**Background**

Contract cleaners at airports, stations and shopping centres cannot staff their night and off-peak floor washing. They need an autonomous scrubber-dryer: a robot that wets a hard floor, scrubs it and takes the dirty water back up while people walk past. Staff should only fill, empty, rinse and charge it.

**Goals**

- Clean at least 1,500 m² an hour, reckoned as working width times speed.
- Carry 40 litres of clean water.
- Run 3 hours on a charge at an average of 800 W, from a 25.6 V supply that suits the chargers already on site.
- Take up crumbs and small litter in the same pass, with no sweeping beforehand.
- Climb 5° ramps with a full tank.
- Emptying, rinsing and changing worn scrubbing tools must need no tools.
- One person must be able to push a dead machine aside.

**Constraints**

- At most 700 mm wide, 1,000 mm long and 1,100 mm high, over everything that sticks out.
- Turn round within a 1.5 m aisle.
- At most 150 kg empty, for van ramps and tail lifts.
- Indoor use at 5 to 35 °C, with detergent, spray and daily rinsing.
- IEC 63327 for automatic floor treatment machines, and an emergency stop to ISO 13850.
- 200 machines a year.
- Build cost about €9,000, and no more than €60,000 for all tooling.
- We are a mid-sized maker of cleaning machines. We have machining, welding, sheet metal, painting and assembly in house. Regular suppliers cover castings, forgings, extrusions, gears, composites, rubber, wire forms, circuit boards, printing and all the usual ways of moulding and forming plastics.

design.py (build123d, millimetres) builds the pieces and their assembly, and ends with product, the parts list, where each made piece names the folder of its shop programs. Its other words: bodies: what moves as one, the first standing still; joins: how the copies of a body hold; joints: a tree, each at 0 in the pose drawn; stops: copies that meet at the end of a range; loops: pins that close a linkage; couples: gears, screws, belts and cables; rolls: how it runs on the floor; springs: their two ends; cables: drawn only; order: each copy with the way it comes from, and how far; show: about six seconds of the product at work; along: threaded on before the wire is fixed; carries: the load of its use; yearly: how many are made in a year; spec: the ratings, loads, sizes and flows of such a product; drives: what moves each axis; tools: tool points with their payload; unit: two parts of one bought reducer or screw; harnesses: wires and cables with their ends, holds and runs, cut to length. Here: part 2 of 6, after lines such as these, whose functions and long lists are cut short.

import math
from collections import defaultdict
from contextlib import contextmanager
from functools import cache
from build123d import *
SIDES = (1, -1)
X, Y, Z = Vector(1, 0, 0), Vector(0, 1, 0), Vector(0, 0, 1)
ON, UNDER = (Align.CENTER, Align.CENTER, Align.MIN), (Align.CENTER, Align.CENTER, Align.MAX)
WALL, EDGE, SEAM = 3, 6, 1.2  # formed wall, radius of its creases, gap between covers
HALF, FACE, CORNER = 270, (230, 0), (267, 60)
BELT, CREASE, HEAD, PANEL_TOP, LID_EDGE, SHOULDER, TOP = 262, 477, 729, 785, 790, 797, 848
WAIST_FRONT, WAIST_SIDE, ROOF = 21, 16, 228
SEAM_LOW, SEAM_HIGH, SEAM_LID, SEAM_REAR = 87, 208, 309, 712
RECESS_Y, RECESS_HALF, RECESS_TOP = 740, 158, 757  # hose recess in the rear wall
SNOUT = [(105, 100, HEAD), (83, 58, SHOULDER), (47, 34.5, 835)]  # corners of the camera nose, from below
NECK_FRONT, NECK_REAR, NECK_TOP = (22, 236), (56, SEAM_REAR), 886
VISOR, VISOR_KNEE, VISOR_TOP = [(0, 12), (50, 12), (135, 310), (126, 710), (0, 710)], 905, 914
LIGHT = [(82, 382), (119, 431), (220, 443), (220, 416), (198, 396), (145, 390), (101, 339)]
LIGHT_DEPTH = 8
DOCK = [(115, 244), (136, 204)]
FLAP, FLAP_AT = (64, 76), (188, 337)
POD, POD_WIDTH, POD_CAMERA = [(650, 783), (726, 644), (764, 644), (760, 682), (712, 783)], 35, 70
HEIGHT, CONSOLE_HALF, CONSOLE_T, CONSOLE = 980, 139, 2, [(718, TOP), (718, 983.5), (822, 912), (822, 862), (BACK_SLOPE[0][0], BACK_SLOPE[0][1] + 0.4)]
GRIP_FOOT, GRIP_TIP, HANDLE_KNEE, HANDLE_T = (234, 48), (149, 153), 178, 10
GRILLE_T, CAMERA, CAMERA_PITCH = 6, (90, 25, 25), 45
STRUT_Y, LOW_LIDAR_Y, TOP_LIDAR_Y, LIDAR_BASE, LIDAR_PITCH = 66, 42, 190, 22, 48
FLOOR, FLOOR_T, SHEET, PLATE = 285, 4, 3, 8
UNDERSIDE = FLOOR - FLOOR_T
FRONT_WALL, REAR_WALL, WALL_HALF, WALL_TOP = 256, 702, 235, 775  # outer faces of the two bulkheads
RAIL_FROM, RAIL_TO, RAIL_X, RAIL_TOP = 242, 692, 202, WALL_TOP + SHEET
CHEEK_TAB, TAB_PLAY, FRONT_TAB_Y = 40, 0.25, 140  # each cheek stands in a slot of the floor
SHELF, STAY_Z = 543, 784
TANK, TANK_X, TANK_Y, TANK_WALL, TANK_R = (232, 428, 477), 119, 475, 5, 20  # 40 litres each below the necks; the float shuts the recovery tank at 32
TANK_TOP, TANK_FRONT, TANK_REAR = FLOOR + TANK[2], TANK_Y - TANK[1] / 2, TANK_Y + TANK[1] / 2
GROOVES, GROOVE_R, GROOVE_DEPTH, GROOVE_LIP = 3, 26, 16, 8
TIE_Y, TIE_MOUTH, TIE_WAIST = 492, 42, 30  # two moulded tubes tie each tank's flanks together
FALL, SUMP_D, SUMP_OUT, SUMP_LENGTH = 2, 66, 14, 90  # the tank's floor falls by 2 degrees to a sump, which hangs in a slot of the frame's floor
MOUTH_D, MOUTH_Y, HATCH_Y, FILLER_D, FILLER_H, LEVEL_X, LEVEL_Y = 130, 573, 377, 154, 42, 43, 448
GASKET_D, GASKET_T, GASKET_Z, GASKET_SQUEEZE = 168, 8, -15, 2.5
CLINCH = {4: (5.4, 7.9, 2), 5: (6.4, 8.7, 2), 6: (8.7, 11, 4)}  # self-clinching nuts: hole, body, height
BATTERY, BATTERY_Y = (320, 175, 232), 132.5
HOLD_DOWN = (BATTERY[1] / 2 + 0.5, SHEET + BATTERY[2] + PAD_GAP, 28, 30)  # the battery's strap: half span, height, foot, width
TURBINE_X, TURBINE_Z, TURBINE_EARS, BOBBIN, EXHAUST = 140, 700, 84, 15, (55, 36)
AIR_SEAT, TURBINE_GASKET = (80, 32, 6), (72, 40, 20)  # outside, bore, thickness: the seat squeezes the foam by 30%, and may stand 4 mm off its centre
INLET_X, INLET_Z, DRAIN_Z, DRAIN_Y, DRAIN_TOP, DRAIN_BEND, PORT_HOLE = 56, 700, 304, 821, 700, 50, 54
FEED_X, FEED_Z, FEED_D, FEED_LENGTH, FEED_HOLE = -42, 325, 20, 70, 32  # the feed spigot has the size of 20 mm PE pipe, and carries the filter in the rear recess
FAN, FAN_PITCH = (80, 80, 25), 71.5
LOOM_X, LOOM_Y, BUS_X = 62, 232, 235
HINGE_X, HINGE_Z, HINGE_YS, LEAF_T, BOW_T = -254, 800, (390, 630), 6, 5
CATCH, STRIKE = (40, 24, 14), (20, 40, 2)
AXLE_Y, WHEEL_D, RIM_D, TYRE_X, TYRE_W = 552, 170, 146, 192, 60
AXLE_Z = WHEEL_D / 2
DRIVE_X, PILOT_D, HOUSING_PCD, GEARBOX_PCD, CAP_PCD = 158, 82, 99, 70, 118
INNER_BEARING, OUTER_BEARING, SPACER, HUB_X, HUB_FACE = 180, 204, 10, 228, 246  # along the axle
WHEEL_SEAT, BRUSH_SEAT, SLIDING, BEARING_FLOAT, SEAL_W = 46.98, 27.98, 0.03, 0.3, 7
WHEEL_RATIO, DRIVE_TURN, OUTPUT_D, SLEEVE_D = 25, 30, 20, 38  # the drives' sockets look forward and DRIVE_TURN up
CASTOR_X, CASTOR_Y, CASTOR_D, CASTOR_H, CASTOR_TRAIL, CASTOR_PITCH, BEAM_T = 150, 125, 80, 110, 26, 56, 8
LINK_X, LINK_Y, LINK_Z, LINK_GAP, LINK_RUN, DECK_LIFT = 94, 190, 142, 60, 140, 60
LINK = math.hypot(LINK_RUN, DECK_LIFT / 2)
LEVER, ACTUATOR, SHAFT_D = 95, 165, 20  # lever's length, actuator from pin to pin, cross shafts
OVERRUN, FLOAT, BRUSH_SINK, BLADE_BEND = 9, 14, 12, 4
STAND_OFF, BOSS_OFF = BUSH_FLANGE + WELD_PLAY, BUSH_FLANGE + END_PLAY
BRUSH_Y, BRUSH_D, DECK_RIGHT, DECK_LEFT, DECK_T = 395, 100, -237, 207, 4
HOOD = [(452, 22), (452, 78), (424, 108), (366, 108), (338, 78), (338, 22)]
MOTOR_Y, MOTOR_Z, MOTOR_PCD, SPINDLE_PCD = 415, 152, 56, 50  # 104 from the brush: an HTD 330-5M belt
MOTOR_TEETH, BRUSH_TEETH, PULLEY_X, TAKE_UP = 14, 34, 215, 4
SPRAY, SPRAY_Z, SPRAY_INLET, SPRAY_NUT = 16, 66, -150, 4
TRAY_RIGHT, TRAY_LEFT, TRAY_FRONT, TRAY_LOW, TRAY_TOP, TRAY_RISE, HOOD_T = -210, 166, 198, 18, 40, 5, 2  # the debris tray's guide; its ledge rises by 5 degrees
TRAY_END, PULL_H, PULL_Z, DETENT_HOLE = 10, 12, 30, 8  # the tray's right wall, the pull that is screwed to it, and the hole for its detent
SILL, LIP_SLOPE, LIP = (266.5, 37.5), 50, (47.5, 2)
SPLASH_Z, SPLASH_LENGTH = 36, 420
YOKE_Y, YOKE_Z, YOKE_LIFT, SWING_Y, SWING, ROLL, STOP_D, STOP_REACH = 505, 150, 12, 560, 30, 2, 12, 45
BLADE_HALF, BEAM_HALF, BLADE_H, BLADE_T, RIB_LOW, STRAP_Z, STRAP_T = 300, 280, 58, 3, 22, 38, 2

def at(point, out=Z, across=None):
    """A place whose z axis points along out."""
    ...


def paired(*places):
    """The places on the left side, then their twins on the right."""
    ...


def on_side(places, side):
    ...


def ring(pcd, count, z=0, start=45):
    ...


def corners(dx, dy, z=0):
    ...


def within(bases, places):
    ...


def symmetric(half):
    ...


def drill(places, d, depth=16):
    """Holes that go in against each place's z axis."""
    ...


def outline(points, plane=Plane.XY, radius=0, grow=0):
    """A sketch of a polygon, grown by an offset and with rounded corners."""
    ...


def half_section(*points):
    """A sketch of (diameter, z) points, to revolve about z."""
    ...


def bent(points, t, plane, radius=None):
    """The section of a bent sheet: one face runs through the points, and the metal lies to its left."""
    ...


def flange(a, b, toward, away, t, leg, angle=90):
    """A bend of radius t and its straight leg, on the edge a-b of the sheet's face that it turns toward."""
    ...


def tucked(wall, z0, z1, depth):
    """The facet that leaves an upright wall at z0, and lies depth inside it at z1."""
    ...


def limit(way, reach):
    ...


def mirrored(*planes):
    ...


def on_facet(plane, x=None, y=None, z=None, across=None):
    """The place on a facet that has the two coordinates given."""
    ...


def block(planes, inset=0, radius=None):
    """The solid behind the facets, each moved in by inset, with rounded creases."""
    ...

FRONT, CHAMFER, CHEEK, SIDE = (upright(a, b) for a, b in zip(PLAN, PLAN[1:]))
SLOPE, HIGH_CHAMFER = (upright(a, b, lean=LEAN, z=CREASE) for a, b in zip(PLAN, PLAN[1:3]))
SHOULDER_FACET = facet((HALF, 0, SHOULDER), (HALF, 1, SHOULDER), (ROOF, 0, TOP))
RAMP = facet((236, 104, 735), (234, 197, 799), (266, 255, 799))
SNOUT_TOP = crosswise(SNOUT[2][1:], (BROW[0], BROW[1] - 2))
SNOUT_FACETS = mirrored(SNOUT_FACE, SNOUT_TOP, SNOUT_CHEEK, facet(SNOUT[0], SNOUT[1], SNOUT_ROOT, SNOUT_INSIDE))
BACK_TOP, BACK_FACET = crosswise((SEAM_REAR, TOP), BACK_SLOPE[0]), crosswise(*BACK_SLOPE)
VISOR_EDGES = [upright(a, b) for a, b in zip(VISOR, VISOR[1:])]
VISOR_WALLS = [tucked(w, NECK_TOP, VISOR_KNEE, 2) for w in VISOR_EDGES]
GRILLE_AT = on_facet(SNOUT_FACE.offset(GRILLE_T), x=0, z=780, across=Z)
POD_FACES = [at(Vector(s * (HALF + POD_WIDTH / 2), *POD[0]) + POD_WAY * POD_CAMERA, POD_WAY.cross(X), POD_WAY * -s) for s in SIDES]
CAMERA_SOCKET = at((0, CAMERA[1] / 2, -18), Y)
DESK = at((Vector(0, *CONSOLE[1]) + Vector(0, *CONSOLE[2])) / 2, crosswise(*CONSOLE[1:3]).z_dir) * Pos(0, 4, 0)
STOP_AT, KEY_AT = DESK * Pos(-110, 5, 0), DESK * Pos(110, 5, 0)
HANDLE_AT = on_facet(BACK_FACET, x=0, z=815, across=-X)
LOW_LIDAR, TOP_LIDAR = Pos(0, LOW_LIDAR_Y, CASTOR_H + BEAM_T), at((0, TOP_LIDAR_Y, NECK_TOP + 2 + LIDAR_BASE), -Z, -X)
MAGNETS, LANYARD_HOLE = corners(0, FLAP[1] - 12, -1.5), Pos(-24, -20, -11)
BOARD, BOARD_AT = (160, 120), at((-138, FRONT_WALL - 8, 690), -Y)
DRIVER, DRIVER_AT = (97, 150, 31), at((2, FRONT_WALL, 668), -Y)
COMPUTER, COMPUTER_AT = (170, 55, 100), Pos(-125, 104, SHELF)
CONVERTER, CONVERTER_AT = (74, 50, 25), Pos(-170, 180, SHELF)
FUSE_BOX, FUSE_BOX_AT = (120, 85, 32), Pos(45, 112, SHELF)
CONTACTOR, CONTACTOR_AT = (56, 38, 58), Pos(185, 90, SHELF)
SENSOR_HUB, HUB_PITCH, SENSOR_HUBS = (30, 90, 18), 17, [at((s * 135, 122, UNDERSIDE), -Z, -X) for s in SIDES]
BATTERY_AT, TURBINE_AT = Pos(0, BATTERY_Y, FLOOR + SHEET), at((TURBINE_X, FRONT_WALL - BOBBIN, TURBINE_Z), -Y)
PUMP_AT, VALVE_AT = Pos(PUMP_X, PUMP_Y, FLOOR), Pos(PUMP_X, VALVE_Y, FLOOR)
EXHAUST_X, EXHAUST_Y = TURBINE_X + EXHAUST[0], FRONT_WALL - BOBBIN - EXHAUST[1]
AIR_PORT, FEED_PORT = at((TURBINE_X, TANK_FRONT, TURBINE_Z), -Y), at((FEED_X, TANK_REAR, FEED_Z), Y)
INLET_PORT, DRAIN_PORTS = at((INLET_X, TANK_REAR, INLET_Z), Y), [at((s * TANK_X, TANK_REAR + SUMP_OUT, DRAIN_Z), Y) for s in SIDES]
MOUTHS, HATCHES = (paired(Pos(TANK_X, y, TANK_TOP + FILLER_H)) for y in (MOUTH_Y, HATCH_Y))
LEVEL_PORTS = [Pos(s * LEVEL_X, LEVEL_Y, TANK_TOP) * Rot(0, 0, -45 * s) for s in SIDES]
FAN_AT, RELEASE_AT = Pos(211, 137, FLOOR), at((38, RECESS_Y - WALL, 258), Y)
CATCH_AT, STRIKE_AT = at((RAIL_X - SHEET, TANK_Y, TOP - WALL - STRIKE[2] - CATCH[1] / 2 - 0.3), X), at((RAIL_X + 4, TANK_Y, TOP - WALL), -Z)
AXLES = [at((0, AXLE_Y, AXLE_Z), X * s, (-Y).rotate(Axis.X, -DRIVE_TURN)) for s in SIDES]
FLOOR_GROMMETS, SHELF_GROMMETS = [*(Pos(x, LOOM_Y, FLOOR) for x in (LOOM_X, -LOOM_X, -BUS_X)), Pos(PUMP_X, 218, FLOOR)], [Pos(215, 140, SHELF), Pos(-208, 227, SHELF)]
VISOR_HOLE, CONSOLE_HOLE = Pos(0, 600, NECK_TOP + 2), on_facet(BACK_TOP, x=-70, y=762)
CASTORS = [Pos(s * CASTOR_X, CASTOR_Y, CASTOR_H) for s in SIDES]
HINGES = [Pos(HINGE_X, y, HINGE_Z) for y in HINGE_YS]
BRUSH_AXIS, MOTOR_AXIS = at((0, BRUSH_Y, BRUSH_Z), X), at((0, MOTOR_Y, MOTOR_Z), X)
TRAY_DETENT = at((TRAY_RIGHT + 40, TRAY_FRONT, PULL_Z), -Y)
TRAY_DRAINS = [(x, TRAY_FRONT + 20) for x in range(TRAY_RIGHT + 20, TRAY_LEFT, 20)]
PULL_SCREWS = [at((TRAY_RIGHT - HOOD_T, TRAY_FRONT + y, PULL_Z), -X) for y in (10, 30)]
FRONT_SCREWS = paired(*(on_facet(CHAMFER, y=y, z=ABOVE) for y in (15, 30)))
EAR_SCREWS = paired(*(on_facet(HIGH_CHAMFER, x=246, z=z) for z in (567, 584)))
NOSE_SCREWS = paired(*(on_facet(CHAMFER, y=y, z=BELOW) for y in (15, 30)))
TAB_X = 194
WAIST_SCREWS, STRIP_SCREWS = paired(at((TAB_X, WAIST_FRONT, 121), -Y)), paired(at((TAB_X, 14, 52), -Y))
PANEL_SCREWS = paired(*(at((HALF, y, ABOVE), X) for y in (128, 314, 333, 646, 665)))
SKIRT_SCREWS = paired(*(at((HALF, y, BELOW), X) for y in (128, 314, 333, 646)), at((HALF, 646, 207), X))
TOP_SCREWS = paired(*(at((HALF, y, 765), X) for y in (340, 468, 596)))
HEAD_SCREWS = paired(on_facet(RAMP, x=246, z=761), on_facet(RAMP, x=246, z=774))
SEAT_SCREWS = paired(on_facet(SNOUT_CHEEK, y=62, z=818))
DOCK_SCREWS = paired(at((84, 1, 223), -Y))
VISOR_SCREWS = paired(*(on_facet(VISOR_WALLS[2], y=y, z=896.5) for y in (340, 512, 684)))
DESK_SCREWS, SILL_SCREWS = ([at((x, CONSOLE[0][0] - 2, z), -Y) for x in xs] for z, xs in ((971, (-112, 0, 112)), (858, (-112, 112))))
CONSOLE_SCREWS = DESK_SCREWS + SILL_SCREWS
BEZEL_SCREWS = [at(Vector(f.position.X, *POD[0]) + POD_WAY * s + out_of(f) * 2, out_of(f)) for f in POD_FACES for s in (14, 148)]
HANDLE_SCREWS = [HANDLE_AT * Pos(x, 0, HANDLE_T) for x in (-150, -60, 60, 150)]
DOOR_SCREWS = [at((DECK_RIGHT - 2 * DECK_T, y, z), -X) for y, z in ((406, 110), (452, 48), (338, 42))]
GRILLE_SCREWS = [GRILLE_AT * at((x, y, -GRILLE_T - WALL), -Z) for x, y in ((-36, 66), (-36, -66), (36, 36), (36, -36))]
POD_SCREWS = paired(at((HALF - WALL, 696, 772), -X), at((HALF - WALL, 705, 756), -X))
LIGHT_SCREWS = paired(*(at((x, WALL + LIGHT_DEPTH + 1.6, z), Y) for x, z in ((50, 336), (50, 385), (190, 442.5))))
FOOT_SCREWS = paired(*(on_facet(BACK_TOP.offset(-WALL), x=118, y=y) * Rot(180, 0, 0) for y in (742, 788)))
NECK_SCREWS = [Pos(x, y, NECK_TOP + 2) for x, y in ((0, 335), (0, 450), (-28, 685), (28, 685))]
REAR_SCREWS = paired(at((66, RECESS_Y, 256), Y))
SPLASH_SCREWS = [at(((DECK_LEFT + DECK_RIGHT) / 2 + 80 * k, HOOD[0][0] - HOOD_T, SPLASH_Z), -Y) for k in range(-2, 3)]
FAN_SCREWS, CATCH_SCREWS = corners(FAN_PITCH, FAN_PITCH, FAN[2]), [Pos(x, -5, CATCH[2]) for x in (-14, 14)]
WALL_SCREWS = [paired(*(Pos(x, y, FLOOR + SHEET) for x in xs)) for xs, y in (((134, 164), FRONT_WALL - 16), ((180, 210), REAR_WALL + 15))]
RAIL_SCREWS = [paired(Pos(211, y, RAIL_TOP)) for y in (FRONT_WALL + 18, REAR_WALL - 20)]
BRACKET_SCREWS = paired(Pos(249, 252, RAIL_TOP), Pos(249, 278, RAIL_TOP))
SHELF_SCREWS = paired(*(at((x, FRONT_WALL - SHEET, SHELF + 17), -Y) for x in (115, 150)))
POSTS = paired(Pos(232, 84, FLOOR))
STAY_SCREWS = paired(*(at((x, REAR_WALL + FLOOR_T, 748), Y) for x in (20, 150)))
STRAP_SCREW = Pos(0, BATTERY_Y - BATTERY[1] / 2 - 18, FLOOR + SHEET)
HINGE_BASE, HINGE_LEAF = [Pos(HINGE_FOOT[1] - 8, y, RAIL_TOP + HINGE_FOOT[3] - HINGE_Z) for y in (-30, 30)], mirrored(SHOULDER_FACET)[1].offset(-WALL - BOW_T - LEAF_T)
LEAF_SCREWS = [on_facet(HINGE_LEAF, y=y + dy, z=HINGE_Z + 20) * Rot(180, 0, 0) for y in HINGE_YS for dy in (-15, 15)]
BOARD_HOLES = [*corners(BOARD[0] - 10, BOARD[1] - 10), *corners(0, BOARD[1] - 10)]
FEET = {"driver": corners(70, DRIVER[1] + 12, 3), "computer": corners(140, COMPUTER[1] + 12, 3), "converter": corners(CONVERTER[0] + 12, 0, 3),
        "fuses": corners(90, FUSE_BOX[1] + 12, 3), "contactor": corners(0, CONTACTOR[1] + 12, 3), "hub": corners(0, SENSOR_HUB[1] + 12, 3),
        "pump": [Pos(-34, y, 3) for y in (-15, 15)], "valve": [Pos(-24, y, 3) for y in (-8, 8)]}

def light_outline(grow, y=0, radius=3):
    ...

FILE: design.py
@cache
def visor_skin(inset):
    bevels = [tucked(w.offset(-2), VISOR_KNEE, VISOR_TOP, 9) for w in VISOR_EDGES]
    return block(mirrored(*VISOR_WALLS, *bevels, limit(Z, VISOR_TOP), limit(-Z, TOP)), inset)


def make_visor():
    with BuildPart() as p:
        add(visor_skin(0))
        split(bisect_by=Plane.XY.offset(NECK_TOP + 0.5))
        add(visor_skin(WALL), mode=Mode.SUBTRACT)
        drill(VISOR_SCREWS, 4.5, 5)
    return p.part


def tab_on(wall, z, t, y0, y1, leg, toward=Z):
    """A flange of a level sheet, whose face at z it leaves, that lies on the inside of a facet from y0 to y1."""
    a, b = (on_facet(wall.offset(-WALL - 2 * t), y=y, z=z + t * toward.Z).position - toward * t for y in (y0, y1))
    return flange(a, b, toward, wall.z_dir, t, leg, 90 + math.degrees(math.asin(wall.z_dir.dot(toward))))


def tab_root(wall, z, t, y):
    """The point of the plan, at y, on the edge from which such a flange rises."""
    return on_facet(wall.offset(-WALL - 2 * t), y=y, z=z + t).position.X, y


def make_visor_plate():
    t, wall = 2, VISOR_WALLS[2]
    with BuildPart() as p:
        extrude(outline(symmetric([(46, 17), tab_root(wall, NECK_TOP + t, t, 311), tab_root(wall, NECK_TOP + t, t, 705)]), Plane.XY.offset(NECK_TOP), 4), t)
        for screw in on_side(VISOR_SCREWS, 1):
            for w in mirrored(wall):
                add(tab_on(w, NECK_TOP + t, t, screw.position.Y - 12, screw.position.Y + 12, 12))
        drill(VISOR_SCREWS, CLINCH[4][0], 8)
        drill(NECK_SCREWS, 4.5)
        drill([Pos(0, STRUT_Y + y, NECK_TOP + t) for y in (-5, 5)], 3.9)
        drill(within(Pos(0, TOP_LIDAR_Y, NECK_TOP + t), corners(LIDAR_PITCH, LIDAR_PITCH)), 3.4)
        drill([Pos(0, TOP_LIDAR_Y, NECK_TOP + t)], 56)
        drill([VISOR_HOLE], 22)
    return p.part


def make_strut():
    with BuildPart() as p:
        for y, z, long in ((STRUT_Y + 14, 830, 14), (STRUT_Y, NECK_TOP, 22)):
            with BuildSketch(Plane.XY.offset(z)):
                with Locations((0, y)):
                    RectangleRounded(11, long, 3)
        loft()
        split(bisect_by=SNOUT_TOP.offset(0.3))
        drill([Pos(0, STRUT_Y + y, NECK_TOP) for y in (-5, 5)], 2.8, 9)
    return p.part


def make_strut_seat():
    """Backs the thin camera nose where the visor's strut comes down."""
    with BuildPart() as p:
        add(block([*SNOUT_FACETS, limit(-Z, 802), limit(-Y, 55), limit(Y, 92)], WALL, 4))
        with Locations(GRILLE_AT):
            Box(CAMERA[0] + 12, 78, 72, mode=Mode.SUBTRACT)
        drill(SEAT_SCREWS, 2.8, 15)
    return p.part


def make_grille():
    """Own frame: z out of the camera's face, x up along it."""
    rim = [tuple(Plane(GRILLE_AT).to_local_coords(Vector(s * x, y, z)))[:2] for s in SIDES for x, y, z in SNOUT[::s]]
    with BuildPart() as p:
        extrude(outline(rim, radius=3, grow=-1.5), -GRILLE_T)
        for depth, border in ((2.5, 0), (GRILLE_T, 9)):  # louvres, open inside a border
            with BuildSketch():
                with Locations(*((x, s * 70) for x in range(-42, 55, 12) for s in SIDES)):
                    Rectangle(5, 104)
                add(outline(rim, grow=-border), mode=Mode.INTERSECT)
            extrude(amount=-depth, mode=Mode.SUBTRACT)
        split(bisect_by=Plane(GRILLE_AT.inverse() * SLOPE.offset(0.3).location))
        with Locations((0, -4, -GRILLE_T)):  # cradle
            Box(CAMERA_PITCH + 14, CAMERA[1], CAMERA[2] + 2 - GRILLE_T, align=UNDER)
        with BuildSketch():
            SlotOverall(CAMERA[0] + 0.6, CAMERA[1] + 0.6)
        extrude(amount=1 - CAMERA[2], mode=Mode.SUBTRACT)
        drill(corners(CAMERA_PITCH, 0, 1 - CAMERA[2]), 3.4)
        drill([GRILLE_AT.inverse() * s for s in GRILLE_SCREWS], 2, 8.2)
    return p.part


@cache
def make_left_pod():
    camera = POD_FACES[0] * Pos(0, 0, 2)
    with BuildPart() as p:
        extrude(outline(POD, Plane.YZ.offset(HALF)), POD_WIDTH)
        chamfer(p.edges().group_by(Axis.X)[-1].sort_by(Axis.Y)[-3:], WALL)
        extrude(outline(POD, Plane.YZ.offset(HALF), grow=-WALL), POD_WIDTH - WALL, mode=Mode.SUBTRACT)
        with BuildSketch(Plane(POD_FACES[0])):  # sleeve and bosses
            SlotOverall(CAMERA[0] + 4.4, CAMERA[1] + 4.4)
        extrude(amount=-CAMERA[2])
        with Locations(*within(on_side(POD_SCREWS, 1), [Pos(0, 0, -WALL)])):
            Cylinder(4, POD_WIDTH - WALL, align=UNDER)
        with Locations(*within(on_side(BEZEL_SCREWS, 1), [Pos(0, 0, -2)])):
            Cylinder(4, 11, align=UNDER)
        with BuildSketch(Plane(camera)):
            SlotOverall(CAMERA[0] + 0.4, CAMERA[1] + 0.4)
        extrude(amount=-CAMERA[2], mode=Mode.SUBTRACT)
        drill([camera * CAMERA_SOCKET * Pos(0, 0, 6)], 15, 7)
        drill(on_side(POD_SCREWS, 1), 2.8, 14)
        drill(on_side(BEZEL_SCREWS, 1), 2.8, 11)
    return p.part


def make_right_pod():
    return mirror(make_left_pod(), Plane.YZ)


def make_pod_bezel():
    """Own frame: the camera's middle, x up along it."""
    length = math.dist(*POD[:2])
    with BuildPart() as p:
        with BuildSketch():
            with Locations((POD_CAMERA - length / 2, 0)):
                RectangleRounded(length, POD_WIDTH, 3)
            SlotOverall(CAMERA[0] - 2, CAMERA[1] - 2, mode=Mode.SUBTRACT)
        extrude(amount=2)
        drill([POD_FACES[0].inverse() * s for s in on_side(BEZEL_SCREWS, 1)], 4)
    return p.part


def make_light_lens():
    with BuildPart() as p:
        extrude(light_outline(0, WALL), 4)
    return p.part


def light_backing(y):
    """The outline that the light's frame and board share."""
    with BuildSketch(Plane.XZ.offset(-y)) as sketch:
        add(outline(symmetric(LIGHT), radius=3, grow=9))
        Rectangle(2 * FACE[0] - 10, 2 * CREASE, mode=Mode.INTERSECT)
    return sketch.sketch


def make_light_frame():
    with BuildPart() as p:
        extrude(light_backing(WALL + LIGHT_DEPTH), LIGHT_DEPTH)
        extrude(light_outline(-3), -20, mode=Mode.SUBTRACT)
        drill(LIGHT_SCREWS, 2.3)
    return p.part


LIGHT_BOARD_AT = at((0, WALL + LIGHT_DEPTH + 1.6, 0), -Y)


def make_light_board():
    with BuildPart() as p:
        extrude(Plane.XZ.to_local_coords(light_backing(0)), 1.6)
        drill([LIGHT_BOARD_AT.inverse() * s for s in LIGHT_SCREWS], 3.2)
    return p.part


def make_dock_plate():
    with BuildPart() as p:
        extrude(outline(symmetric(DOCK), Plane.XZ.offset(-WALL), 3, -0.5), 2)
        drill(DOCK_SCREWS, 4.5)
    return p.part


def make_charge_flap():
    with BuildPart() as p:
        with BuildSketch():
            RectangleRounded(FLAP[0] - 2, FLAP[1] - 2, 3)
        extrude(amount=-1.5)
    return p.part


def make_charge_box():
    """One side is cut down: a push on that edge of the flap tips it off its magnets."""
    with BuildPart() as p:
        for grow, z, deep in ((-1, -1.5, 12.5), (7, -WALL, 4)):
            with BuildSketch(Plane.XY.offset(z)):
                RectangleRounded(FLAP[0] + grow, FLAP[1] + grow, 4)
            extrude(amount=-deep)
        Box(FLAP[0] - 8, FLAP[1] - 24, 22, mode=Mode.SUBTRACT)
        with Locations((FLAP[0] / 2 - 12.5, 0)):
            Box(25, FLAP[1], 5.5, align=UNDER, mode=Mode.SUBTRACT)
        drill([Pos()], 30.4)
        drill([LANYARD_HOLE], 2.5)
        drill(MAGNETS, 6.2, 3)
    return p.part


def make_console_desk():
    front, top, *back = CONSOLE
    with BuildPart() as p:
        extrude(bent([Vector(back[-1]) + (2, 1.9), *back[-2::-1], top, (front[0], top[1] - 22)], CONSOLE_T, Plane.YZ), CONSOLE_HALF - CONSOLE_T, both=True)
        drill(DESK_SCREWS, CLINCH[4][0], 4.5)
        drill([STOP_AT, KEY_AT], 22.5, 4)
        with BuildSketch(Plane(DESK)):
            RectangleRounded(156, 88, 1)
        extrude(amount=-CONSOLE_T, mode=Mode.SUBTRACT)
    return p.part


def make_console_foot():
    front, rear = CONSOLE[0], on_facet(BACK_TOP, x=0, y=798).position
    with BuildPart() as p:
        extrude(bent([(front[0], TOP + 20), tuple(on_facet(BACK_TOP, x=0, y=front[0]).position)[1:], (rear.Y, rear.Z)], CONSOLE_T, Plane.YZ), CONSOLE_HALF - CONSOLE_T, both=True)
        drill(SILL_SCREWS + FOOT_SCREWS, CLINCH[4][0], 6)
        drill([CONSOLE_HOLE * Pos(0, 0, CONSOLE_T)], 48)
    return p.part


def make_console_cheek():
    return side_plate(CONSOLE, CONSOLE_T, 2 * CONSOLE_T)


def make_console_plate():
    with BuildPart() as p:
        extrude(outline(symmetric([(CONSOLE_HALF, TOP + 0.5), (CONSOLE_HALF, HEIGHT)]), Plane.XZ.offset(-CONSOLE[0][0]), 2), 2)
        drill(CONSOLE_SCREWS, 4.5)
    return p.part


def make_handle():
    """Own frame: the rear cover's slope, y up along it."""
    with BuildPart() as p:
        with BuildSketch():
            SlotCenterToCenter(2 * HANDLE_KNEE, 28)
            for s in SIDES:
                knee, foot, tip = (Vector(s * x, y) for x, y in ((HANDLE_KNEE, 0), GRIP_FOOT, GRIP_TIP))
                tip -= (tip - foot).normalized() * 16
                SlotCenterPoint((knee + foot) / 2, foot, 20)
                SlotCenterPoint((foot + tip) / 2, tip, 20)
        extrude(amount=HANDLE_T)
        drill([HANDLE_AT.inverse() * s for s in HANDLE_SCREWS], 9)
        drill(paired(Pos(*GRIP_FOOT, HANDLE_T)), 4)
    return p.part


@cache
def make_left_head_bracket():
    with BuildPart() as p:
        extrude(outline([(135, 746), (286, 760), (286, WALL_TOP), (RAIL_FROM - 2, WALL_TOP), (RAIL_FROM - 2, 782), (135, 782)], Plane.YZ.offset(236)), 22)
        split(bisect_by=RAMP.offset(-WALL), keep=Keep.BOTTOM)
        drill(on_side(HEAD_SCREWS + BRACKET_SCREWS, 1), 2.8, 24)
    return p.part


def make_right_head_bracket():
    return mirror(make_left_head_bracket(), Plane.YZ)


def make_lid_bow():
    """Bonded under the lid, to carry a hinge."""
    inside = mirrored(SHOULDER_FACET)[1].offset(-WALL)
    foot, knee = ((on_facet(inside, y=0, z=z).position.X, z) for z in (HINGE_Z + 14, TOP - WALL))
    with BuildPart() as p:
        extrude(bent([(ROOF - 10, TOP - WALL), knee, foot], BOW_T, Plane.XZ), 25, both=True)
        drill([Pos(0, -HINGE_YS[0], 0) * s for s in LEAF_SCREWS[:2]], 4)
    return p.part


# ---------------------------------------------------------------- Frame, tanks and plumbing
def make_floor():
    root, t = HALF - WALL - 2 * FLOOR_T, FLOOR_T
    nose = [tab_root(CHAMFER, FLOOR, t, y) for y in (11, 56)]
    with BuildPart() as p:
        extrude(outline(symmetric([*nose, (root, 90), (root, 710), (238, RECESS_Y - WALL - 2 * t)]), Plane.XY.offset(UNDERSIDE), 3), t)
        for s, wall in zip(SIDES, mirrored(CHAMFER)):
            add(tab_on(wall, UNDERSIDE, t, 13.5, 44, 37, -Z))
            add(flange((s * root, 100, UNDERSIDE), (s * root, 704, UNDERSIDE), -Z, X * s, t, 37))
            extrude(outline([(616, 241), (634, 196), (658, 196), (676, 241)], Plane.YZ.offset(s * (root + t))), s * t)
        add(flange((-76, RECESS_Y - WALL - 2 * t, UNDERSIDE), (76, RECESS_Y - WALL - 2 * t, UNDERSIDE), -Z, Y, t, 37))
        with BuildSketch(Plane.XY.offset(UNDERSIDE)):
            with Locations(*((s * TANK_X, RECESS_Y) for s in SIDES)):  # the sumps slide in from behind, and spills run off here
                SlotOverall(2 * (RECESS_Y - TANK_REAR + SUMP_LENGTH - 6), SUMP_D + 8, rotation=90)
            with Locations(*((s * (x + PLATE / 2), y) for s in SIDES for x, y in ((LINK_X, FRONT_TAB_Y), (DRIVE_X, AXLE_Y)))):
                Rectangle(PLATE + TAB_PLAY, CHEEK_TAB + TAB_PLAY)
            for y in range(-30, 31, 12):  # the fan's guard
                with Locations((FAN_AT.position.X, FAN_AT.position.Y + y)):
                    SlotOverall(2 * round(math.sqrt(38 ** 2 - y * y)), 8)
        extrude(amount=t, mode=Mode.SUBTRACT)
        drill(within(FAN_AT, FAN_SCREWS), 4, FAN[2] + t)
        drill([RELEASE_AT], 22.5, t)
        drill(FRONT_SCREWS + NOSE_SCREWS + PANEL_SCREWS + SKIRT_SCREWS + REAR_SCREWS, 4, 8)
        drill(within(PUMP_AT, FEET["pump"]) + within(VALVE_AT, FEET["valve"]) + within(SENSOR_HUBS, FEET["hub"]), 3)
        drill([*WALL_SCREWS[0], *WALL_SCREWS[1], STRAP_SCREW], CLINCH[6][0])
        drill(POSTS, 6.6)
        drill(FLOOR_GROMMETS, 32)
        drill([VALVE_AT], 16)
        drill([Pos(EXHAUST_X, EXHAUST_Y, FLOOR)], 46)
    return p.part


def side_plate(points, t, radius, holes=()):
    """A flat piece cut to an outline of the side view, from x = 0 to t; holes are (y, z, d)."""
    with BuildPart() as p:
        extrude(outline(points, Plane.YZ, radius), t)
        for y, z, d in holes:
            drill([at((t, y, z), X)], d)
    return p.part


def cheek(points, holes, tab_y):
    with BuildPart() as p:
        add(side_plate(points, PLATE, 4, holes))
        with Locations((PLATE / 2, tab_y, UNDERSIDE)):
            Box(PLATE, CHEEK_TAB, FLOOR_T - 0.5, align=ON)
    return p.part


def make_drive_cheek():
    return cheek([(470, UNDERSIDE), (488, 60), (515, 25), (589, 25), (616, 60), (645, UNDERSIDE)],
                 [(AXLE_Y, AXLE_Z, PILOT_D + 0.4), (YOKE_Y, YOKE_Z, 12), *yz(within(AXLES[0], HOUSING_SCREWS), 8)], AXLE_Y)


def make_front_cheek():
    beam = CASTOR_H + BEAM_T
    return cheek([(92, beam), (168, beam), (208, 126), (208, 215), (215, UNDERSIDE), (70, UNDERSIDE)],
                 [(LINK_Y, LINK_Z, 12), (LINK_Y, LINK_Z + LINK_GAP, 8), (130, 205, 56)], FRONT_TAB_Y)


def make_gusset():
    with BuildPart() as p:
        extrude(outline([(DRIVE_X, 195), (DRIVE_X, UNDERSIDE - 10), (DRIVE_X - 10, UNDERSIDE), (90, UNDERSIDE), (90, UNDERSIDE - 10), (DRIVE_X - 10, 195)], Plane.XZ), FLOOR_T)
    return p.part


def make_anchor_lug(drop):
    """Own frame: the actuator's rear pin, drop below the floor."""
    return side_plate([(-11, drop), (-11, -11), (11, -11), (32, drop)], PLATE, 4, [(0, 0, 8.1)])


def make_castor_beam():
    half = [(36, 10), (36, 84), (TAB_X - 12, 84), (TAB_X - 8, WAIST_FRONT + WALL + BEAM_T), (TAB_X + 8, WAIST_FRONT + WALL + BEAM_T), (TAB_X + 8, 170)]
    with BuildPart() as p:
        extrude(outline(symmetric(half), Plane.XY.offset(CASTOR_H), 2.5), BEAM_T)
        drill(within(CASTORS, corners(CASTOR_PITCH, CASTOR_PITCH, BEAM_T)), 6)
        drill(within(LOW_LIDAR, corners(LIDAR_PITCH, LIDAR_PITCH)), 3.4)
    return p.part


def make_nose_tab():
    with BuildPart() as p:
        extrude(outline(symmetric([(11, 44), (11, 132)]), Plane.XZ.offset(-WAIST_FRONT - WALL), 3), -BEAM_T)
        drill([Pos(-TAB_X, 0, 0) * s for s in (WAIST_SCREWS[0], STRIP_SCREWS[0])], 4, 20)
    return p.part


def make_battery_runner():
    x = BATTERY[0] / 2 + SHEET + 1
    with BuildPart() as p:
        extrude(bent([(x - 45, 0), (x, 0), (x, 25)], SHEET, Plane.XZ), BATTERY[1] / 2 - 5, both=True)
    return p.part


def make_battery_strap():
    y, top, foot, wide = HOLD_DOWN
    with BuildPart() as p:
        extrude(bent([(-y - foot, 0), (-y, 0), (-y, top), (y, top), (y, 0), (y + foot, 0)], SHEET, Plane.YZ, 1.5 * SHEET), wide / 2, both=True)
        drill([Pos(0, -BATTERY_Y, -FLOOR) * STRAP_SCREW], 6.6)
    return p.part


def make_strap_keeper():
    """The strap's rear foot slides under it, so that one screw at the front frees the battery."""
    half = HOLD_DOWN[3] / 2 + 0.5
    with BuildPart() as p:
        extrude(outline(symmetric([(half, SHEET + 0.5), (half, 0), (half + 10, 0), (half + 10, 9), (half + 5, 14)]), Plane.XZ), -FLOOR_T)
    return p.part


def bulkhead(face, out, feet, rails):
    """The wall whose outer face is at y = face: feet outward, and flanges over and beside the tanks."""
    inner, low, high = face - out.Y * SHEET, FLOOR + 2 * SHEET, WALL_TOP - 2 * SHEET
    with BuildPart() as p:
        extrude(outline(symmetric([(WALL_HALF, low), (WALL_HALF, high)]), Plane.XZ.offset(-inner), 3), SHEET, dir=out)
        add(flange((-WALL_HALF + 3, inner, high), (WALL_HALF - 3, inner, high), -out, Z, SHEET, 30))
        for s in SIDES:
            add(flange((s * (feet[0].position.X - 12), face, low), (s * (feet[1].position.X + 12), face, low), out, -Z, SHEET, 21))
            add(flange((s * WALL_HALF, inner, 450), (s * WALL_HALF, inner, high - 20), -out, X * s, SHEET, 26))
        drill(feet, 6.6)
        drill(rails, CLINCH[5][0], 8)
    return p.part


def make_front_bulkhead():
    with BuildPart() as p:
        add(bulkhead(FRONT_WALL, -Y, WALL_SCREWS[0], RAIL_SCREWS[0]))
        drill([AIR_PORT * Pos(0, 0, 6)], AIR_SEAT[0] + 12)
        drill(within(TURBINE_AT, ring(2 * TURBINE_EARS, 3, -BOBBIN, 30)) + SHELF_SCREWS, 5, 8)
        drill(within(DRIVER_AT, FEET["driver"]), 3)
        drill(within(BOARD_AT, BOARD_HOLES), 3)
    return p.part


def make_rear_bulkhead():
    with BuildPart() as p:
        add(bulkhead(REAR_WALL, Y, WALL_SCREWS[1], RAIL_SCREWS[1]))
        add(flange(*((s * 66, REAR_WALL, FLOOR + 2 * SHEET) for s in SIDES), Y, -Z, SHEET, 21))  # stiffens the edge between the arches
        drill([INLET_PORT * Pos(0, 0, 14)], 58)
        drill([FEED_PORT * Pos(0, 0, 14)], FEED_HOLE)
        with BuildSketch(Plane.XZ.offset(-REAR_WALL)):  # arches over the sumps
            with Locations(*((s * TANK_X, FLOOR) for s in SIDES)):
                SlotCenterToCenter(2 * (DRAIN_Z - FLOOR), SUMP_D + 18, rotation=90)
        extrude(amount=SHEET, mode=Mode.SUBTRACT)
        drill(STAY_SCREWS, 6)
    return p.part


@cache
def rail():
    root = HALF - WALL - 2 * SHEET
    with BuildPart() as p:
        extrude(outline([(RAIL_X, RAIL_FROM), (root - 6, RAIL_FROM), (root, RAIL_FROM + 20), (root, RAIL_TO), (RAIL_X, RAIL_TO)], Plane.XY.offset(WALL_TOP), 3), SHEET)
        add(flange((root, SEAM_LID + 10, WALL_TOP), (root, RAIL_TO - 4, WALL_TOP), -Z, X, SHEET, 24))
        drill(on_side(TOP_SCREWS, 1), CLINCH[4][0])
        drill(on_side(RAIL_SCREWS[0] + RAIL_SCREWS[1], 1), 5.5)
        drill(on_side(BRACKET_SCREWS, 1), 3.9)
    return p.part


def make_left_rail():
    with BuildPart() as p:
        add(rail())
        add(flange((RAIL_X, TANK_Y - 22, RAIL_TOP), (RAIL_X, TANK_Y + 22, RAIL_TOP), Z, -X, SHEET, 54))
        drill(within(CATCH_AT, CATCH_SCREWS), 3, CATCH[2] + SHEET)
    return p.part


def make_right_rail():
    with BuildPart() as p:
        mirror(rail(), Plane.YZ)
        drill(within(HINGES, HINGE_BASE), CLINCH[5][0])
    return p.part


def make_shelf():
    ear, back = [tab_root(HIGH_CHAMFER, SHELF, SHEET, y) for y in (40, 79)], FRONT_WALL - 2 * SHEET
    with BuildPart() as p:
        extrude(outline(symmetric([*ear, (246, 140), (232, back), (92, back), (92, LOOM_Y - 42)]), Plane.XY.offset(SHELF), 3), -SHEET)
        for s, wall in zip(SIDES, mirrored(HIGH_CHAMFER)):
            add(tab_on(wall, SHELF, SHEET, 46, 75, 46))
            add(flange((s * 100, back, SHELF), (s * 165, back, SHELF), Z, Y, SHEET, 24))
        drill(EAR_SCREWS, CLINCH[4][0], 8)
        for unit, feet in ((COMPUTER_AT, "computer"), (CONVERTER_AT, "converter"), (FUSE_BOX_AT, "fuses"), (CONTACTOR_AT, "contactor")):
            drill(within(unit, FEET[feet]), 3)
        drill(SHELF_SCREWS, 5.5)
        drill(within(POSTS, [Pos(0, 0, SHELF - FLOOR)]), 6.6)
        drill(SHELF_GROMMETS, 32)
        drill([Pos(EXHAUST_X, EXHAUST_Y, SHELF)], 48)
    return p.part


def tapped_rod(d, length, thread, depth, edge=0.5):
    with BuildPart() as p:
        Cylinder(d / 2, length, align=ON)
        chamfer(p.edges().filter_by(GeomType.CIRCLE), edge)
        for end in (Pos(0, 0, length), at((0, 0, 0), -Z)):
            drill([end], thread, depth)
    return p.part


def make_shelf_post():
    return tapped_rod(16, SHELF - SHEET - FLOOR, 6, 16)

def make_handle_stay():
    knee, tip = ((on_facet(BACK_FACET.offset(-WALL), x=0, z=z).position.Y, z) for z in (STAY_Z, 828))
    with BuildPart() as p:
        extrude(bent([(REAR_WALL + FLOOR_T, 724), (REAR_WALL + FLOOR_T, knee[1]), knee, tip], FLOOR_T, Plane.YZ), 166, both=True)
        drill(STAY_SCREWS, 6.6)
        drill(HANDLE_SCREWS, 10.5, 20)  # DIN 929 weld nuts
    return p.part


def make_console_rib():
    """Stands on the handle's stay under a cheek of the console, and takes a blow on the stop button. The loom passes through its arch."""
    foot = STAY_Z + FLOOR_T
    front, rear = (tuple(on_facet(BACK_TOP.offset(-WALL), x=0, y=y).position)[1:] for y in (716, 798))
    return side_plate([front, (716, foot), (734, foot), (734, 828), (788, 828), (794, foot), (812, foot), rear], FLOOR_T, 2)


def tank_floor(y):
    """How high the tank's underside lies above the frame's floor."""
    return (TANK_REAR - TANK_R - y) * math.tan(math.radians(FALL))


def make_tank_runner():
    return side_plate([(286, FLOOR), (560, FLOOR), *((y, FLOOR + tank_floor(y)) for y in (560, 286))], PLATE, 1)


def tank_boss(radius, length, edge, domed):
    """A neck or sump: its flat end at z = 0, the other end domed or square."""
    with BuildPart() as p:
        Cylinder(radius, length - radius * domed, align=UNDER)
        fillet(p.edges().group_by(Axis.Z)[-1], edge)
        if domed:
            with Locations((0, 0, radius - length)):
                Sphere(radius)
    return p.part


@cache
def tank_body(inset):
    """The tank's outside, or with inset its room. Deep grooves and two ties stiffen its flanks against 12 kPa of vacuum."""
    half, pitch, sump = TANK[0] / 2, TANK[2] / (GROOVES + 1), at((0, TANK[1] / 2 + SUMP_OUT - inset, DRAIN_Z - FLOOR), Y, Z)
    with BuildPart() as p:
        extrude(outline([*((s * TANK[1] / 2, tank_floor(TANK_Y + s * TANK[1] / 2)) for s in SIDES), *((-s * TANK[1] / 2, TANK[2]) for s in SIDES)], Plane.YZ, grow=-inset), half - inset, both=True)
        fillet(p.edges(), TANK_R - inset)
        with Locations(*((s * (half + GROOVE_R - GROOVE_DEPTH), 0, pitch * (k + 1)) for s in SIDES for k in range(GROOVES))):
            Cylinder(GROOVE_R + inset, TANK[1], rotation=(90, 0, 0), mode=Mode.SUBTRACT)
        fillet(p.edges(Select.NEW), GROOVE_LIP - inset)
        with Locations(*(at((0, TIE_Y - TANK_Y, pitch * (k + 1.5)), X * s) for s in SIDES for k in range(GROOVES - 1))):
            Cone(TIE_WAIST / 2 + inset, TIE_MOUTH / 2 + inset, half, align=ON, mode=Mode.SUBTRACT)
        fillet([rim for rim in p.edges(Select.LAST).filter_by(GeomType.CIRCLE) if abs(rim.center().X) > 1], EDGE - inset)
        for place, d, long in (*((Pos(0, y - TANK_Y, TANK[2] + FILLER_H - inset), FILLER_D, FILLER_H + 1) for y in (MOUTH_Y, HATCH_Y)), (sump, SUMP_D, SUMP_LENGTH - 2 * inset)):
            with Locations(place):
                add(tank_boss(d / 2 - inset, long, EDGE - inset, place is sump))
            fillet(p.edges(Select.NEW), EDGE + inset)
    return p.part


TANKS = [Pos(s * TANK_X, TANK_Y, FLOOR) for s in SIDES]
BASKET_KEY = Pos(MOUTH_D / 2, 0)  # a rib in a notch of the mouth keeps the basket's door toward the inlet
TANK_PORTS = [[(MOUTHS[0] * BASKET_KEY, 8), (MOUTHS[0], MOUTH_D), (HATCHES[0], MOUTH_D), (LEVEL_PORTS[0], 28), (DRAIN_PORTS[0], 38), (INLET_PORT, 38), (AIR_PORT, 38)],
              [(MOUTHS[1] * BASKET_KEY, 8), (MOUTHS[1], MOUTH_D), (LEVEL_PORTS[1], 28), (DRAIN_PORTS[1], 38), (FEED_PORT, FEED_D), (HATCHES[1], 4)]]  # the last is the vent, atop a blind neck


def make_tank(k):
    with BuildPart() as p:
        add(tank_body(0))
        add(tank_body(TANK_WALL), mode=Mode.SUBTRACT)
        for port, d in TANK_PORTS[k]:
            drill([TANKS[k].inverse() * port], d, TANK_WALL + 1)
    return p.part


SPIGOTS = {"Inlet": (38, 32, 72, 38, 54, 40), "Drain": (40, 32, 66, 38, 54), "Feed": (FEED_D, 10, FEED_LENGTH, FEED_D, 32)}


def make_spigot(hose, bore, length, pilot, collar, inside=TANK_WALL):
    """Spin-welded into a tank's wall; hose is the bore of the hose that it takes."""
    with BuildPart() as p:
        revolve(half_section((bore, -inside), (pilot - 1.1, -inside), (pilot - 0.1, 0.5 - inside), (pilot - 0.1, 0), (collar, 0), (collar, 3), (hose, 3),
                             (hose, length - 1), (hose - 1, length), (bore, length)), Axis.Z)
    return p.part


def make_air_spigot():
    """Outside the tank, a flat seat for the turbine's gasket; inside, a 38 mm spigot for the float valve."""
    d, bore, t = AIR_SEAT
    return round_part((bore, -22), (36.9, -22), (37.9, -21.5), (37.9, 0), (d, 0), (d, t - 0.5), (d - 1, t), (bore, t))


CLIP_SEAT, GASKET_SEAT = (38, 38, 58), (GASKET_D, GASKET_Z, GASKET_Z + GASKET_T)  # turned recesses: diameter, from, to


def make_drain_spigot():
    """The hose's clip draws it into a recess, behind a bead."""
    d, start, end = CLIP_SEAT
    with BuildPart() as p:
        add(make_spigot(*SPIGOTS["Drain"]))
        revolve(half_section((d, start), (d + 4, start), (d + 4, end), (d, end)), Axis.Z, mode=Mode.SUBTRACT)
    return p.part


def tank_cover_blank():
    rim, hem, bore, outside = BASKET[-1][1], GASKET_Z - 3, FILLER_D + 6, GASKET_D + 8
    return round_part((0, rim), (bore, rim), (bore, hem + 1), (bore + 2, hem), (outside, hem), (outside, 8), (outside - 4, 10), (40, 10), (40, 22), (36, 24), (0, 24))


def make_tank_cover():
    """Pushed over a tank's neck, which the gasket in its skirt grips and seals."""
    with BuildPart() as p:
        add(tank_cover_blank())
        with Locations((0, 0, GASKET_Z)):
            Cylinder(GASKET_D / 2, GASKET_T, align=ON, mode=Mode.SUBTRACT)
    return p.part


def make_tank_gasket():
    return tube(GASKET_D + 1, FILLER_D - 2 * GASKET_SQUEEZE, GASKET_T)


def make_turbine_gasket():
    """A face seal on the turbine's inlet: the tank only comes up against it, and the vacuum draws the two together."""
    return tube(*TURBINE_GASKET)


BASKET_FLOOR = -180
BASKET = [(0, BASKET_FLOOR), (108, BASKET_FLOOR), (112, BASKET_FLOOR + 2), (MOUTH_D - 1.5, 0), (142, 0), (142, 2)]  # its outside


def basket_rib():
    with BuildPart() as p:
        with BuildSketch(Plane(BASKET_KEY * Pos(0.5, 0))):
            Rectangle(4.6, 2.4)
        extrude(amount=-TANK_WALL, taper=2)
    return p.part


def make_basket():
    with BuildPart() as p:
        revolve(half_section(*BASKET, (MOUTH_D - 5.3, 2), (108, BASKET_FLOOR + 2), (0, BASKET_FLOOR + 2)), Axis.Z)
        rings = p.edges().filter_by(GeomType.CIRCLE).sort_by(SortBy.RADIUS)
        fillet([rings[0], rings[-3]], 0.7)  # at the floor and under the rim
        add(basket_rib())
        with BuildSketch(Plane.XY.offset(BASKET[0][1])), GridLocations(8, 40, 9, 2):
            SlotOverall(30, 4, rotation=90)
        extrude(amount=2, mode=Mode.SUBTRACT)
    return p.part


BASKET_DOOR = Rot(0, 0, 135) * at((MOUTH_D / 2, 0, INLET_Z - TANK_TOP - FILLER_H), X)  # the inlet's jet comes in here


def make_drilled_basket():
    with BuildPart() as p:
        add(make_basket())
        drill([BASKET_DOOR], 64, 30)
    return p.part


def make_hose_clip():
    """The hose squeezes through its mouth. Own frame: z out of the recess, the hose along y."""
    reach = DRAIN_Y - RECESS_Y
    with BuildPart() as p:
        extrude(outline(symmetric([(14, 0), (14, reach - 36), (27.5, reach - 14), (27.5, reach + 15)]), Plane.XZ, 2), 9, both=True)
        with BuildSketch(Plane.XZ):
            with Locations((0, reach), (0, reach + 18)):
                Circle(CUFF[0] / 2)
        extrude(amount=10, both=True, mode=Mode.SUBTRACT)
        drill([at((0, 0, 0), -Z)], 2.8, 12)
    return p.part


def make_io_board():
    with BuildPart() as p:
        with BuildSketch():
            RectangleRounded(*BOARD, 3)
        extrude(amount=1.6)
        drill(within(BOARD_HOLES, [Pos(0, 0, 1.6)]), 3.2)
    return p.part


# ---------------------------------------------------------------- Wheel drive; z runs outward along the axle from the robot's middle
GEARBOX_SCREWS = [b * Rot(180, 0, 0) for b in ring(GEARBOX_PCD, 4, DRIVE_X - 8)]
HOUSING_SCREWS, CAP_SCREWS = ring(HOUSING_PCD, 4, DRIVE_X + PLATE + 10), ring(CAP_PCD, 6, HUB_FACE + 4, 15)
WHEEL_KEY, GEARBOX_KEY = (6, 16, HUB_X + 9), (6, 14, DRIVE_X + 10.5)  # DIN 6885 B, two of each: width, length, middle; 57 MPa at most under 30 N m
KEY_TURNS, KEYWAY_SPAN = [Rot(0, 0, 0), Rot(0, 0, 180)], 25.6


def key_shape(key, shaft_d):
    width, length, z = key
    with BuildPart() as p:
        with BuildSketch(Plane.YZ.offset(shaft_d / 2 - width / 2 - 0.5)):
            with Locations((0, z)):
                Rectangle(width, length)
        extrude(amount=width)
    return p.part


def keyway(key, floor=0):
    """Its round ends lie beyond the key's square ones."""
    width, length, z = key
    with BuildSketch(Plane.YZ.offset(floor)) as sketch:
        with Locations((0, z)):
            SlotCenterToCenter(length, width, rotation=90)
    return sketch.sketch


def make_bearing_housing():
    """Seats for two 6204 bearings and a 28 x 47 x 7 seal."""
    seat, end, shoulder = DRIVE_X + PLATE, HUB_X - 2, OUTER_BEARING - BEARING_FLOAT
    with BuildPart() as p:
        revolve(half_section((51, DRIVE_X), (PILOT_D - 2.04, DRIVE_X), (PILOT_D - 0.04, DRIVE_X + 1), (PILOT_D - 0.04, seat), (116, seat), (116, seat + 9), (114, seat + 10),
                             (64, seat + 10), (64, end - 1), (62, end), (48, end), (WHEEL_SEAT + SLIDING, end - 0.5), (WHEEL_SEAT + SLIDING, shoulder), (41, shoulder),
                             (41, OUTER_BEARING - SPACER), (WHEEL_SEAT, OUTER_BEARING - SPACER), (WHEEL_SEAT, INNER_BEARING - 0.5), (50, INNER_BEARING - 2), (50, DRIVE_X + 0.5)), Axis.Z)
        drill(HOUSING_SCREWS, 9, 10.5)
        drill(GEARBOX_SCREWS, 5, 22)
    return p.part


def make_wheel_shaft():
    """k6 under the 6204 bearings, and a slip fit in the hub."""
    start, end, collar, floor = DRIVE_X + 3.5, HUB_FACE - 0.5, INNER_BEARING - 0.8, DRIVE_X + 18.5
    with BuildPart() as p:
        revolve(half_section((OUTPUT_D + 1, start), (SLEEVE_D - 1, start), (SLEEVE_D, start + 0.5), (SLEEVE_D, collar), (28, collar), (28, INNER_BEARING), (20.01, INNER_BEARING),
                             (20.01, HUB_X - SPACER), (19.98, HUB_X - SPACER + 2), (19.98, end - 0.5), (19, end), (8, end), (8, end - 18), (0, end - 18), (0, floor), (OUTPUT_D, floor),
                             (OUTPUT_D, start + 0.5)), Axis.Z)
        for turn in KEY_TURNS:
            extrude(turn * keyway(WHEEL_KEY, 6.5), 6, mode=Mode.SUBTRACT)
            extrude(turn * keyway(GEARBOX_KEY, OUTPUT_D / 2 - 1), 12, mode=Mode.SUBTRACT)
    return p.part


def make_spacer(outside=28, bore=20.05, length=SPACER):
    return round_part((bore, 0), (outside - 0.6, 0), (outside, 0.3), (outside, length - 0.3), (outside - 0.6, length), (bore, length))


def make_wheel_hub():
    with BuildPart() as p:
        revolve(half_section((134, TYRE_X), (RIM_D - 2, TYRE_X), (RIM_D, TYRE_X + 1), (RIM_D, HUB_FACE - 1), (RIM_D - 2, HUB_FACE), (20, HUB_FACE), (20, HUB_X + 0.5), (21, HUB_X),
                             (128, HUB_X), (134, HUB_X - 3)), Axis.Z)
        with Locations((0, 0, HUB_X)):  # DIN 6885 keyways
            Box(KEYWAY_SPAN, WHEEL_KEY[0], HUB_FACE - HUB_X, align=ON, mode=Mode.SUBTRACT)
        drill(CAP_SCREWS, 4, 14)
    return p.part


def make_hub_cap():
    with BuildPart() as p:
        revolve(half_section((32, HUB_FACE), (RIM_D - 1, HUB_FACE), (RIM_D - 1, HUB_FACE + 3), (RIM_D - 3, HUB_FACE + 4), (102, HUB_FACE + 4), (84, HUB_FACE + 8.5), (48, HUB_FACE + 11),
                             (0, HUB_FACE + 11), (0, HUB_FACE + 7.5), (32, HUB_FACE + 7.5)), Axis.Z)
        drill(CAP_SCREWS, 4.5)
    return p.part


# ---------------------------------------------------------------- Brush deck and its lift
MOTOR_SCREWS = within(MOTOR_AXIS, ring(MOTOR_PCD, 4, DECK_LEFT + DECK_T, 34))
SPINDLE_SCREWS = ring(SPINDLE_PCD, 3, PULLEY_X, 90)
BELT_COVER = [(334, 52), (349, 17), (458, 17), (458, 124), (440, 188), (388, 188)]


def link_plate(length, hole, root_hole, root_r, tip_r, slot=0):
    """A lever from the origin up along z, in the middle of x."""
    with BuildPart() as p:
        with BuildSketch(Plane.YZ):
            with BuildLine():
                tilt = math.degrees(math.asin((root_r - tip_r) / length))
                root, tip = CenterArc((0, 0), root_r, 180 - tilt, 180 + 2 * tilt), CenterArc((0, length), tip_r, tilt, 180 - 2 * tilt)
                Line(root @ 1, tip @ 0)
                Line(tip @ 1, root @ 0)
            make_face()
            Circle(root_hole / 2, mode=Mode.SUBTRACT)
            with Locations((0, length)):
                if slot:
                    SlotCenterToCenter(slot, hole, mode=Mode.SUBTRACT)
                else:
                    Circle(hole / 2, mode=Mode.SUBTRACT)
        extrude(amount=PLATE / 2, both=True)
    return p.part


def make_lever():
    return link_plate(math.sqrt(LEVER ** 2 - (FLOAT / 2) ** 2), 8.3, SHAFT_D + 0.3, 19, 17, FLOAT)


def make_lift_arm():
    return link_plate(LINK, 12, SHAFT_D + 0.3, 19, 13)


def make_upper_link():
    return link_plate(LINK, 12, 12, 13, 13)


def make_cross_shaft(half):
    return tapped_rod(SHAFT_D, 2 * (half - STAND_OFF), 8, 16, 2.5)  # welds at its ends lie in the chamfer, dressed flush


def make_hood():
    with BuildPart() as p:
        extrude(bent(HOOD, HOOD_T, Plane.YZ.offset(DECK_RIGHT)), DECK_LEFT - DECK_RIGHT)
        with Locations(((TRAY_LEFT + TRAY_RIGHT) / 2, HOOD[-1][0], SPRAY_Z - SPRAY / 2)):  # the brush throws debris forward through this throat
            Box(TRAY_LEFT - TRAY_RIGHT, 10, 50, align=UNDER, mode=Mode.SUBTRACT)
        drill(SPLASH_SCREWS, 4.5)
        with Locations(*DOOR_SCREWS):  # notches keep the weld and the hood off the door screws' threads
            Box(14, 14, 3 * DECK_T, align=UNDER, mode=Mode.SUBTRACT)
    return p.part


def splash_strip(y, t, low, high):
    """On the hood's rear wall."""
    with BuildPart() as p:
        with BuildSketch(Plane.XZ.offset(-y)):
            with Locations(((DECK_LEFT + DECK_RIGHT) / 2, (low + high) / 2)):
                RectangleRounded(SPLASH_LENGTH, high - low, 2)
        extrude(amount=-t)
        drill(SPLASH_SCREWS, 4.5)
    return p.part


def make_splash_flap():
    return splash_strip(HOOD[0][0], BLADE_T, 5, SPLASH_Z + 8)


def make_splash_strap():
    return splash_strip(HOOD[0][0] + BLADE_T, STRAP_T, SPLASH_Z - 8, SPLASH_Z + 8)


def on_ledge(y, up=0):
    """The point of the side view that lies so far above the underside of the tray's ledge."""
    return y, TRAY_LOW + (y - TRAY_FRONT) * math.tan(math.radians(TRAY_RISE)) + up / math.cos(math.radians(TRAY_RISE))


def make_tray_roof():
    with BuildPart() as p:
        extrude(bent([(HOOD[-1][0] - SPRAY - 0.5, SPRAY_Z + 5), (TRAY_FRONT + 22, TRAY_TOP), (TRAY_FRONT, TRAY_TOP)], HOOD_T, Plane.YZ.offset(TRAY_RIGHT)), TRAY_LEFT - TRAY_RIGHT)
    return p.part


def make_tray_ledge():
    """It rises toward the roof, so that the tray can leave only sideways. A slot under each of the tray's lets the water back to the floor."""
    with BuildPart() as p:
        extrude(bent([(TRAY_FRONT, TRAY_TOP - HOOD_T), on_ledge(TRAY_FRONT), on_ledge(SILL[0] - 6)], HOOD_T, Plane.YZ.offset(TRAY_RIGHT)), TRAY_LEFT - TRAY_RIGHT)
        with BuildSketch():
            with Locations(*TRAY_DRAINS):
                SlotOverall(20, 8, rotation=90)
        extrude(amount=TRAY_TOP, mode=Mode.SUBTRACT)
        drill([TRAY_DETENT], DETENT_HOLE, HOOD_T)
    return p.part


LIP_AT = Pos((TRAY_LEFT + TRAY_RIGHT) / 2, *SILL) * Rot(-LIP_SLOPE, 0, 0)


def make_debris_tray():
    """A drawer. With the deck down, a plain pull of about 12 N draws its detent out of the ledge's wall, and it passes 5 mm under the right skirt's hem."""
    front, top = TRAY_FRONT + HOOD_T + 0.3, TRAY_TOP - HOOD_T - 0.5
    with BuildPart() as p:
        extrude(outline([(front, top), on_ledge(front, HOOD_T), on_ledge(SILL[0] + 20, HOOD_T), (SILL[0] + 20, top)], Plane.YZ.offset(TRAY_RIGHT), 2.5), TRAY_LEFT - TRAY_RIGHT)
        split(bisect_by=Plane(LIP_AT), keep=Keep.BOTTOM)
        extrude(outline([(front + 2, top + 5), on_ledge(front + 2, HOOD_T + 2), on_ledge(SILL[0] - 1, HOOD_T + 2), (SILL[0] - 1, top + 5)], Plane.YZ.offset(TRAY_RIGHT + TRAY_END), 2),
                TRAY_LEFT - TRAY_RIGHT - TRAY_END - 2, mode=Mode.SUBTRACT)
        with Locations(*TRAY_DRAINS):
            Box(1.5, 14, TRAY_TOP, align=ON, mode=Mode.SUBTRACT)
        drill(PULL_SCREWS, 2.8, HOOD_T + TRAY_END)
        detent = TRAY_DETENT * Pos(0, 0, TRAY_FRONT - front)
        with BuildSketch(Plane(detent)):  # frees the detent's tongue
            with Locations((7, 0)):
                Rectangle(26, 9)
            with Locations((8, 0)):
                Rectangle(26, 7, mode=Mode.SUBTRACT)
        extrude(amount=-3, mode=Mode.SUBTRACT)
        extrude(outline([(-3.6, 0), (-2.8, 1.4), (-0.4, 1.4), (3.6, 0)], Plane(detent * Plane.XZ.location)), 1.5, both=True)  # flanks of 60 degrees going out, and 20 going in
    return p.part
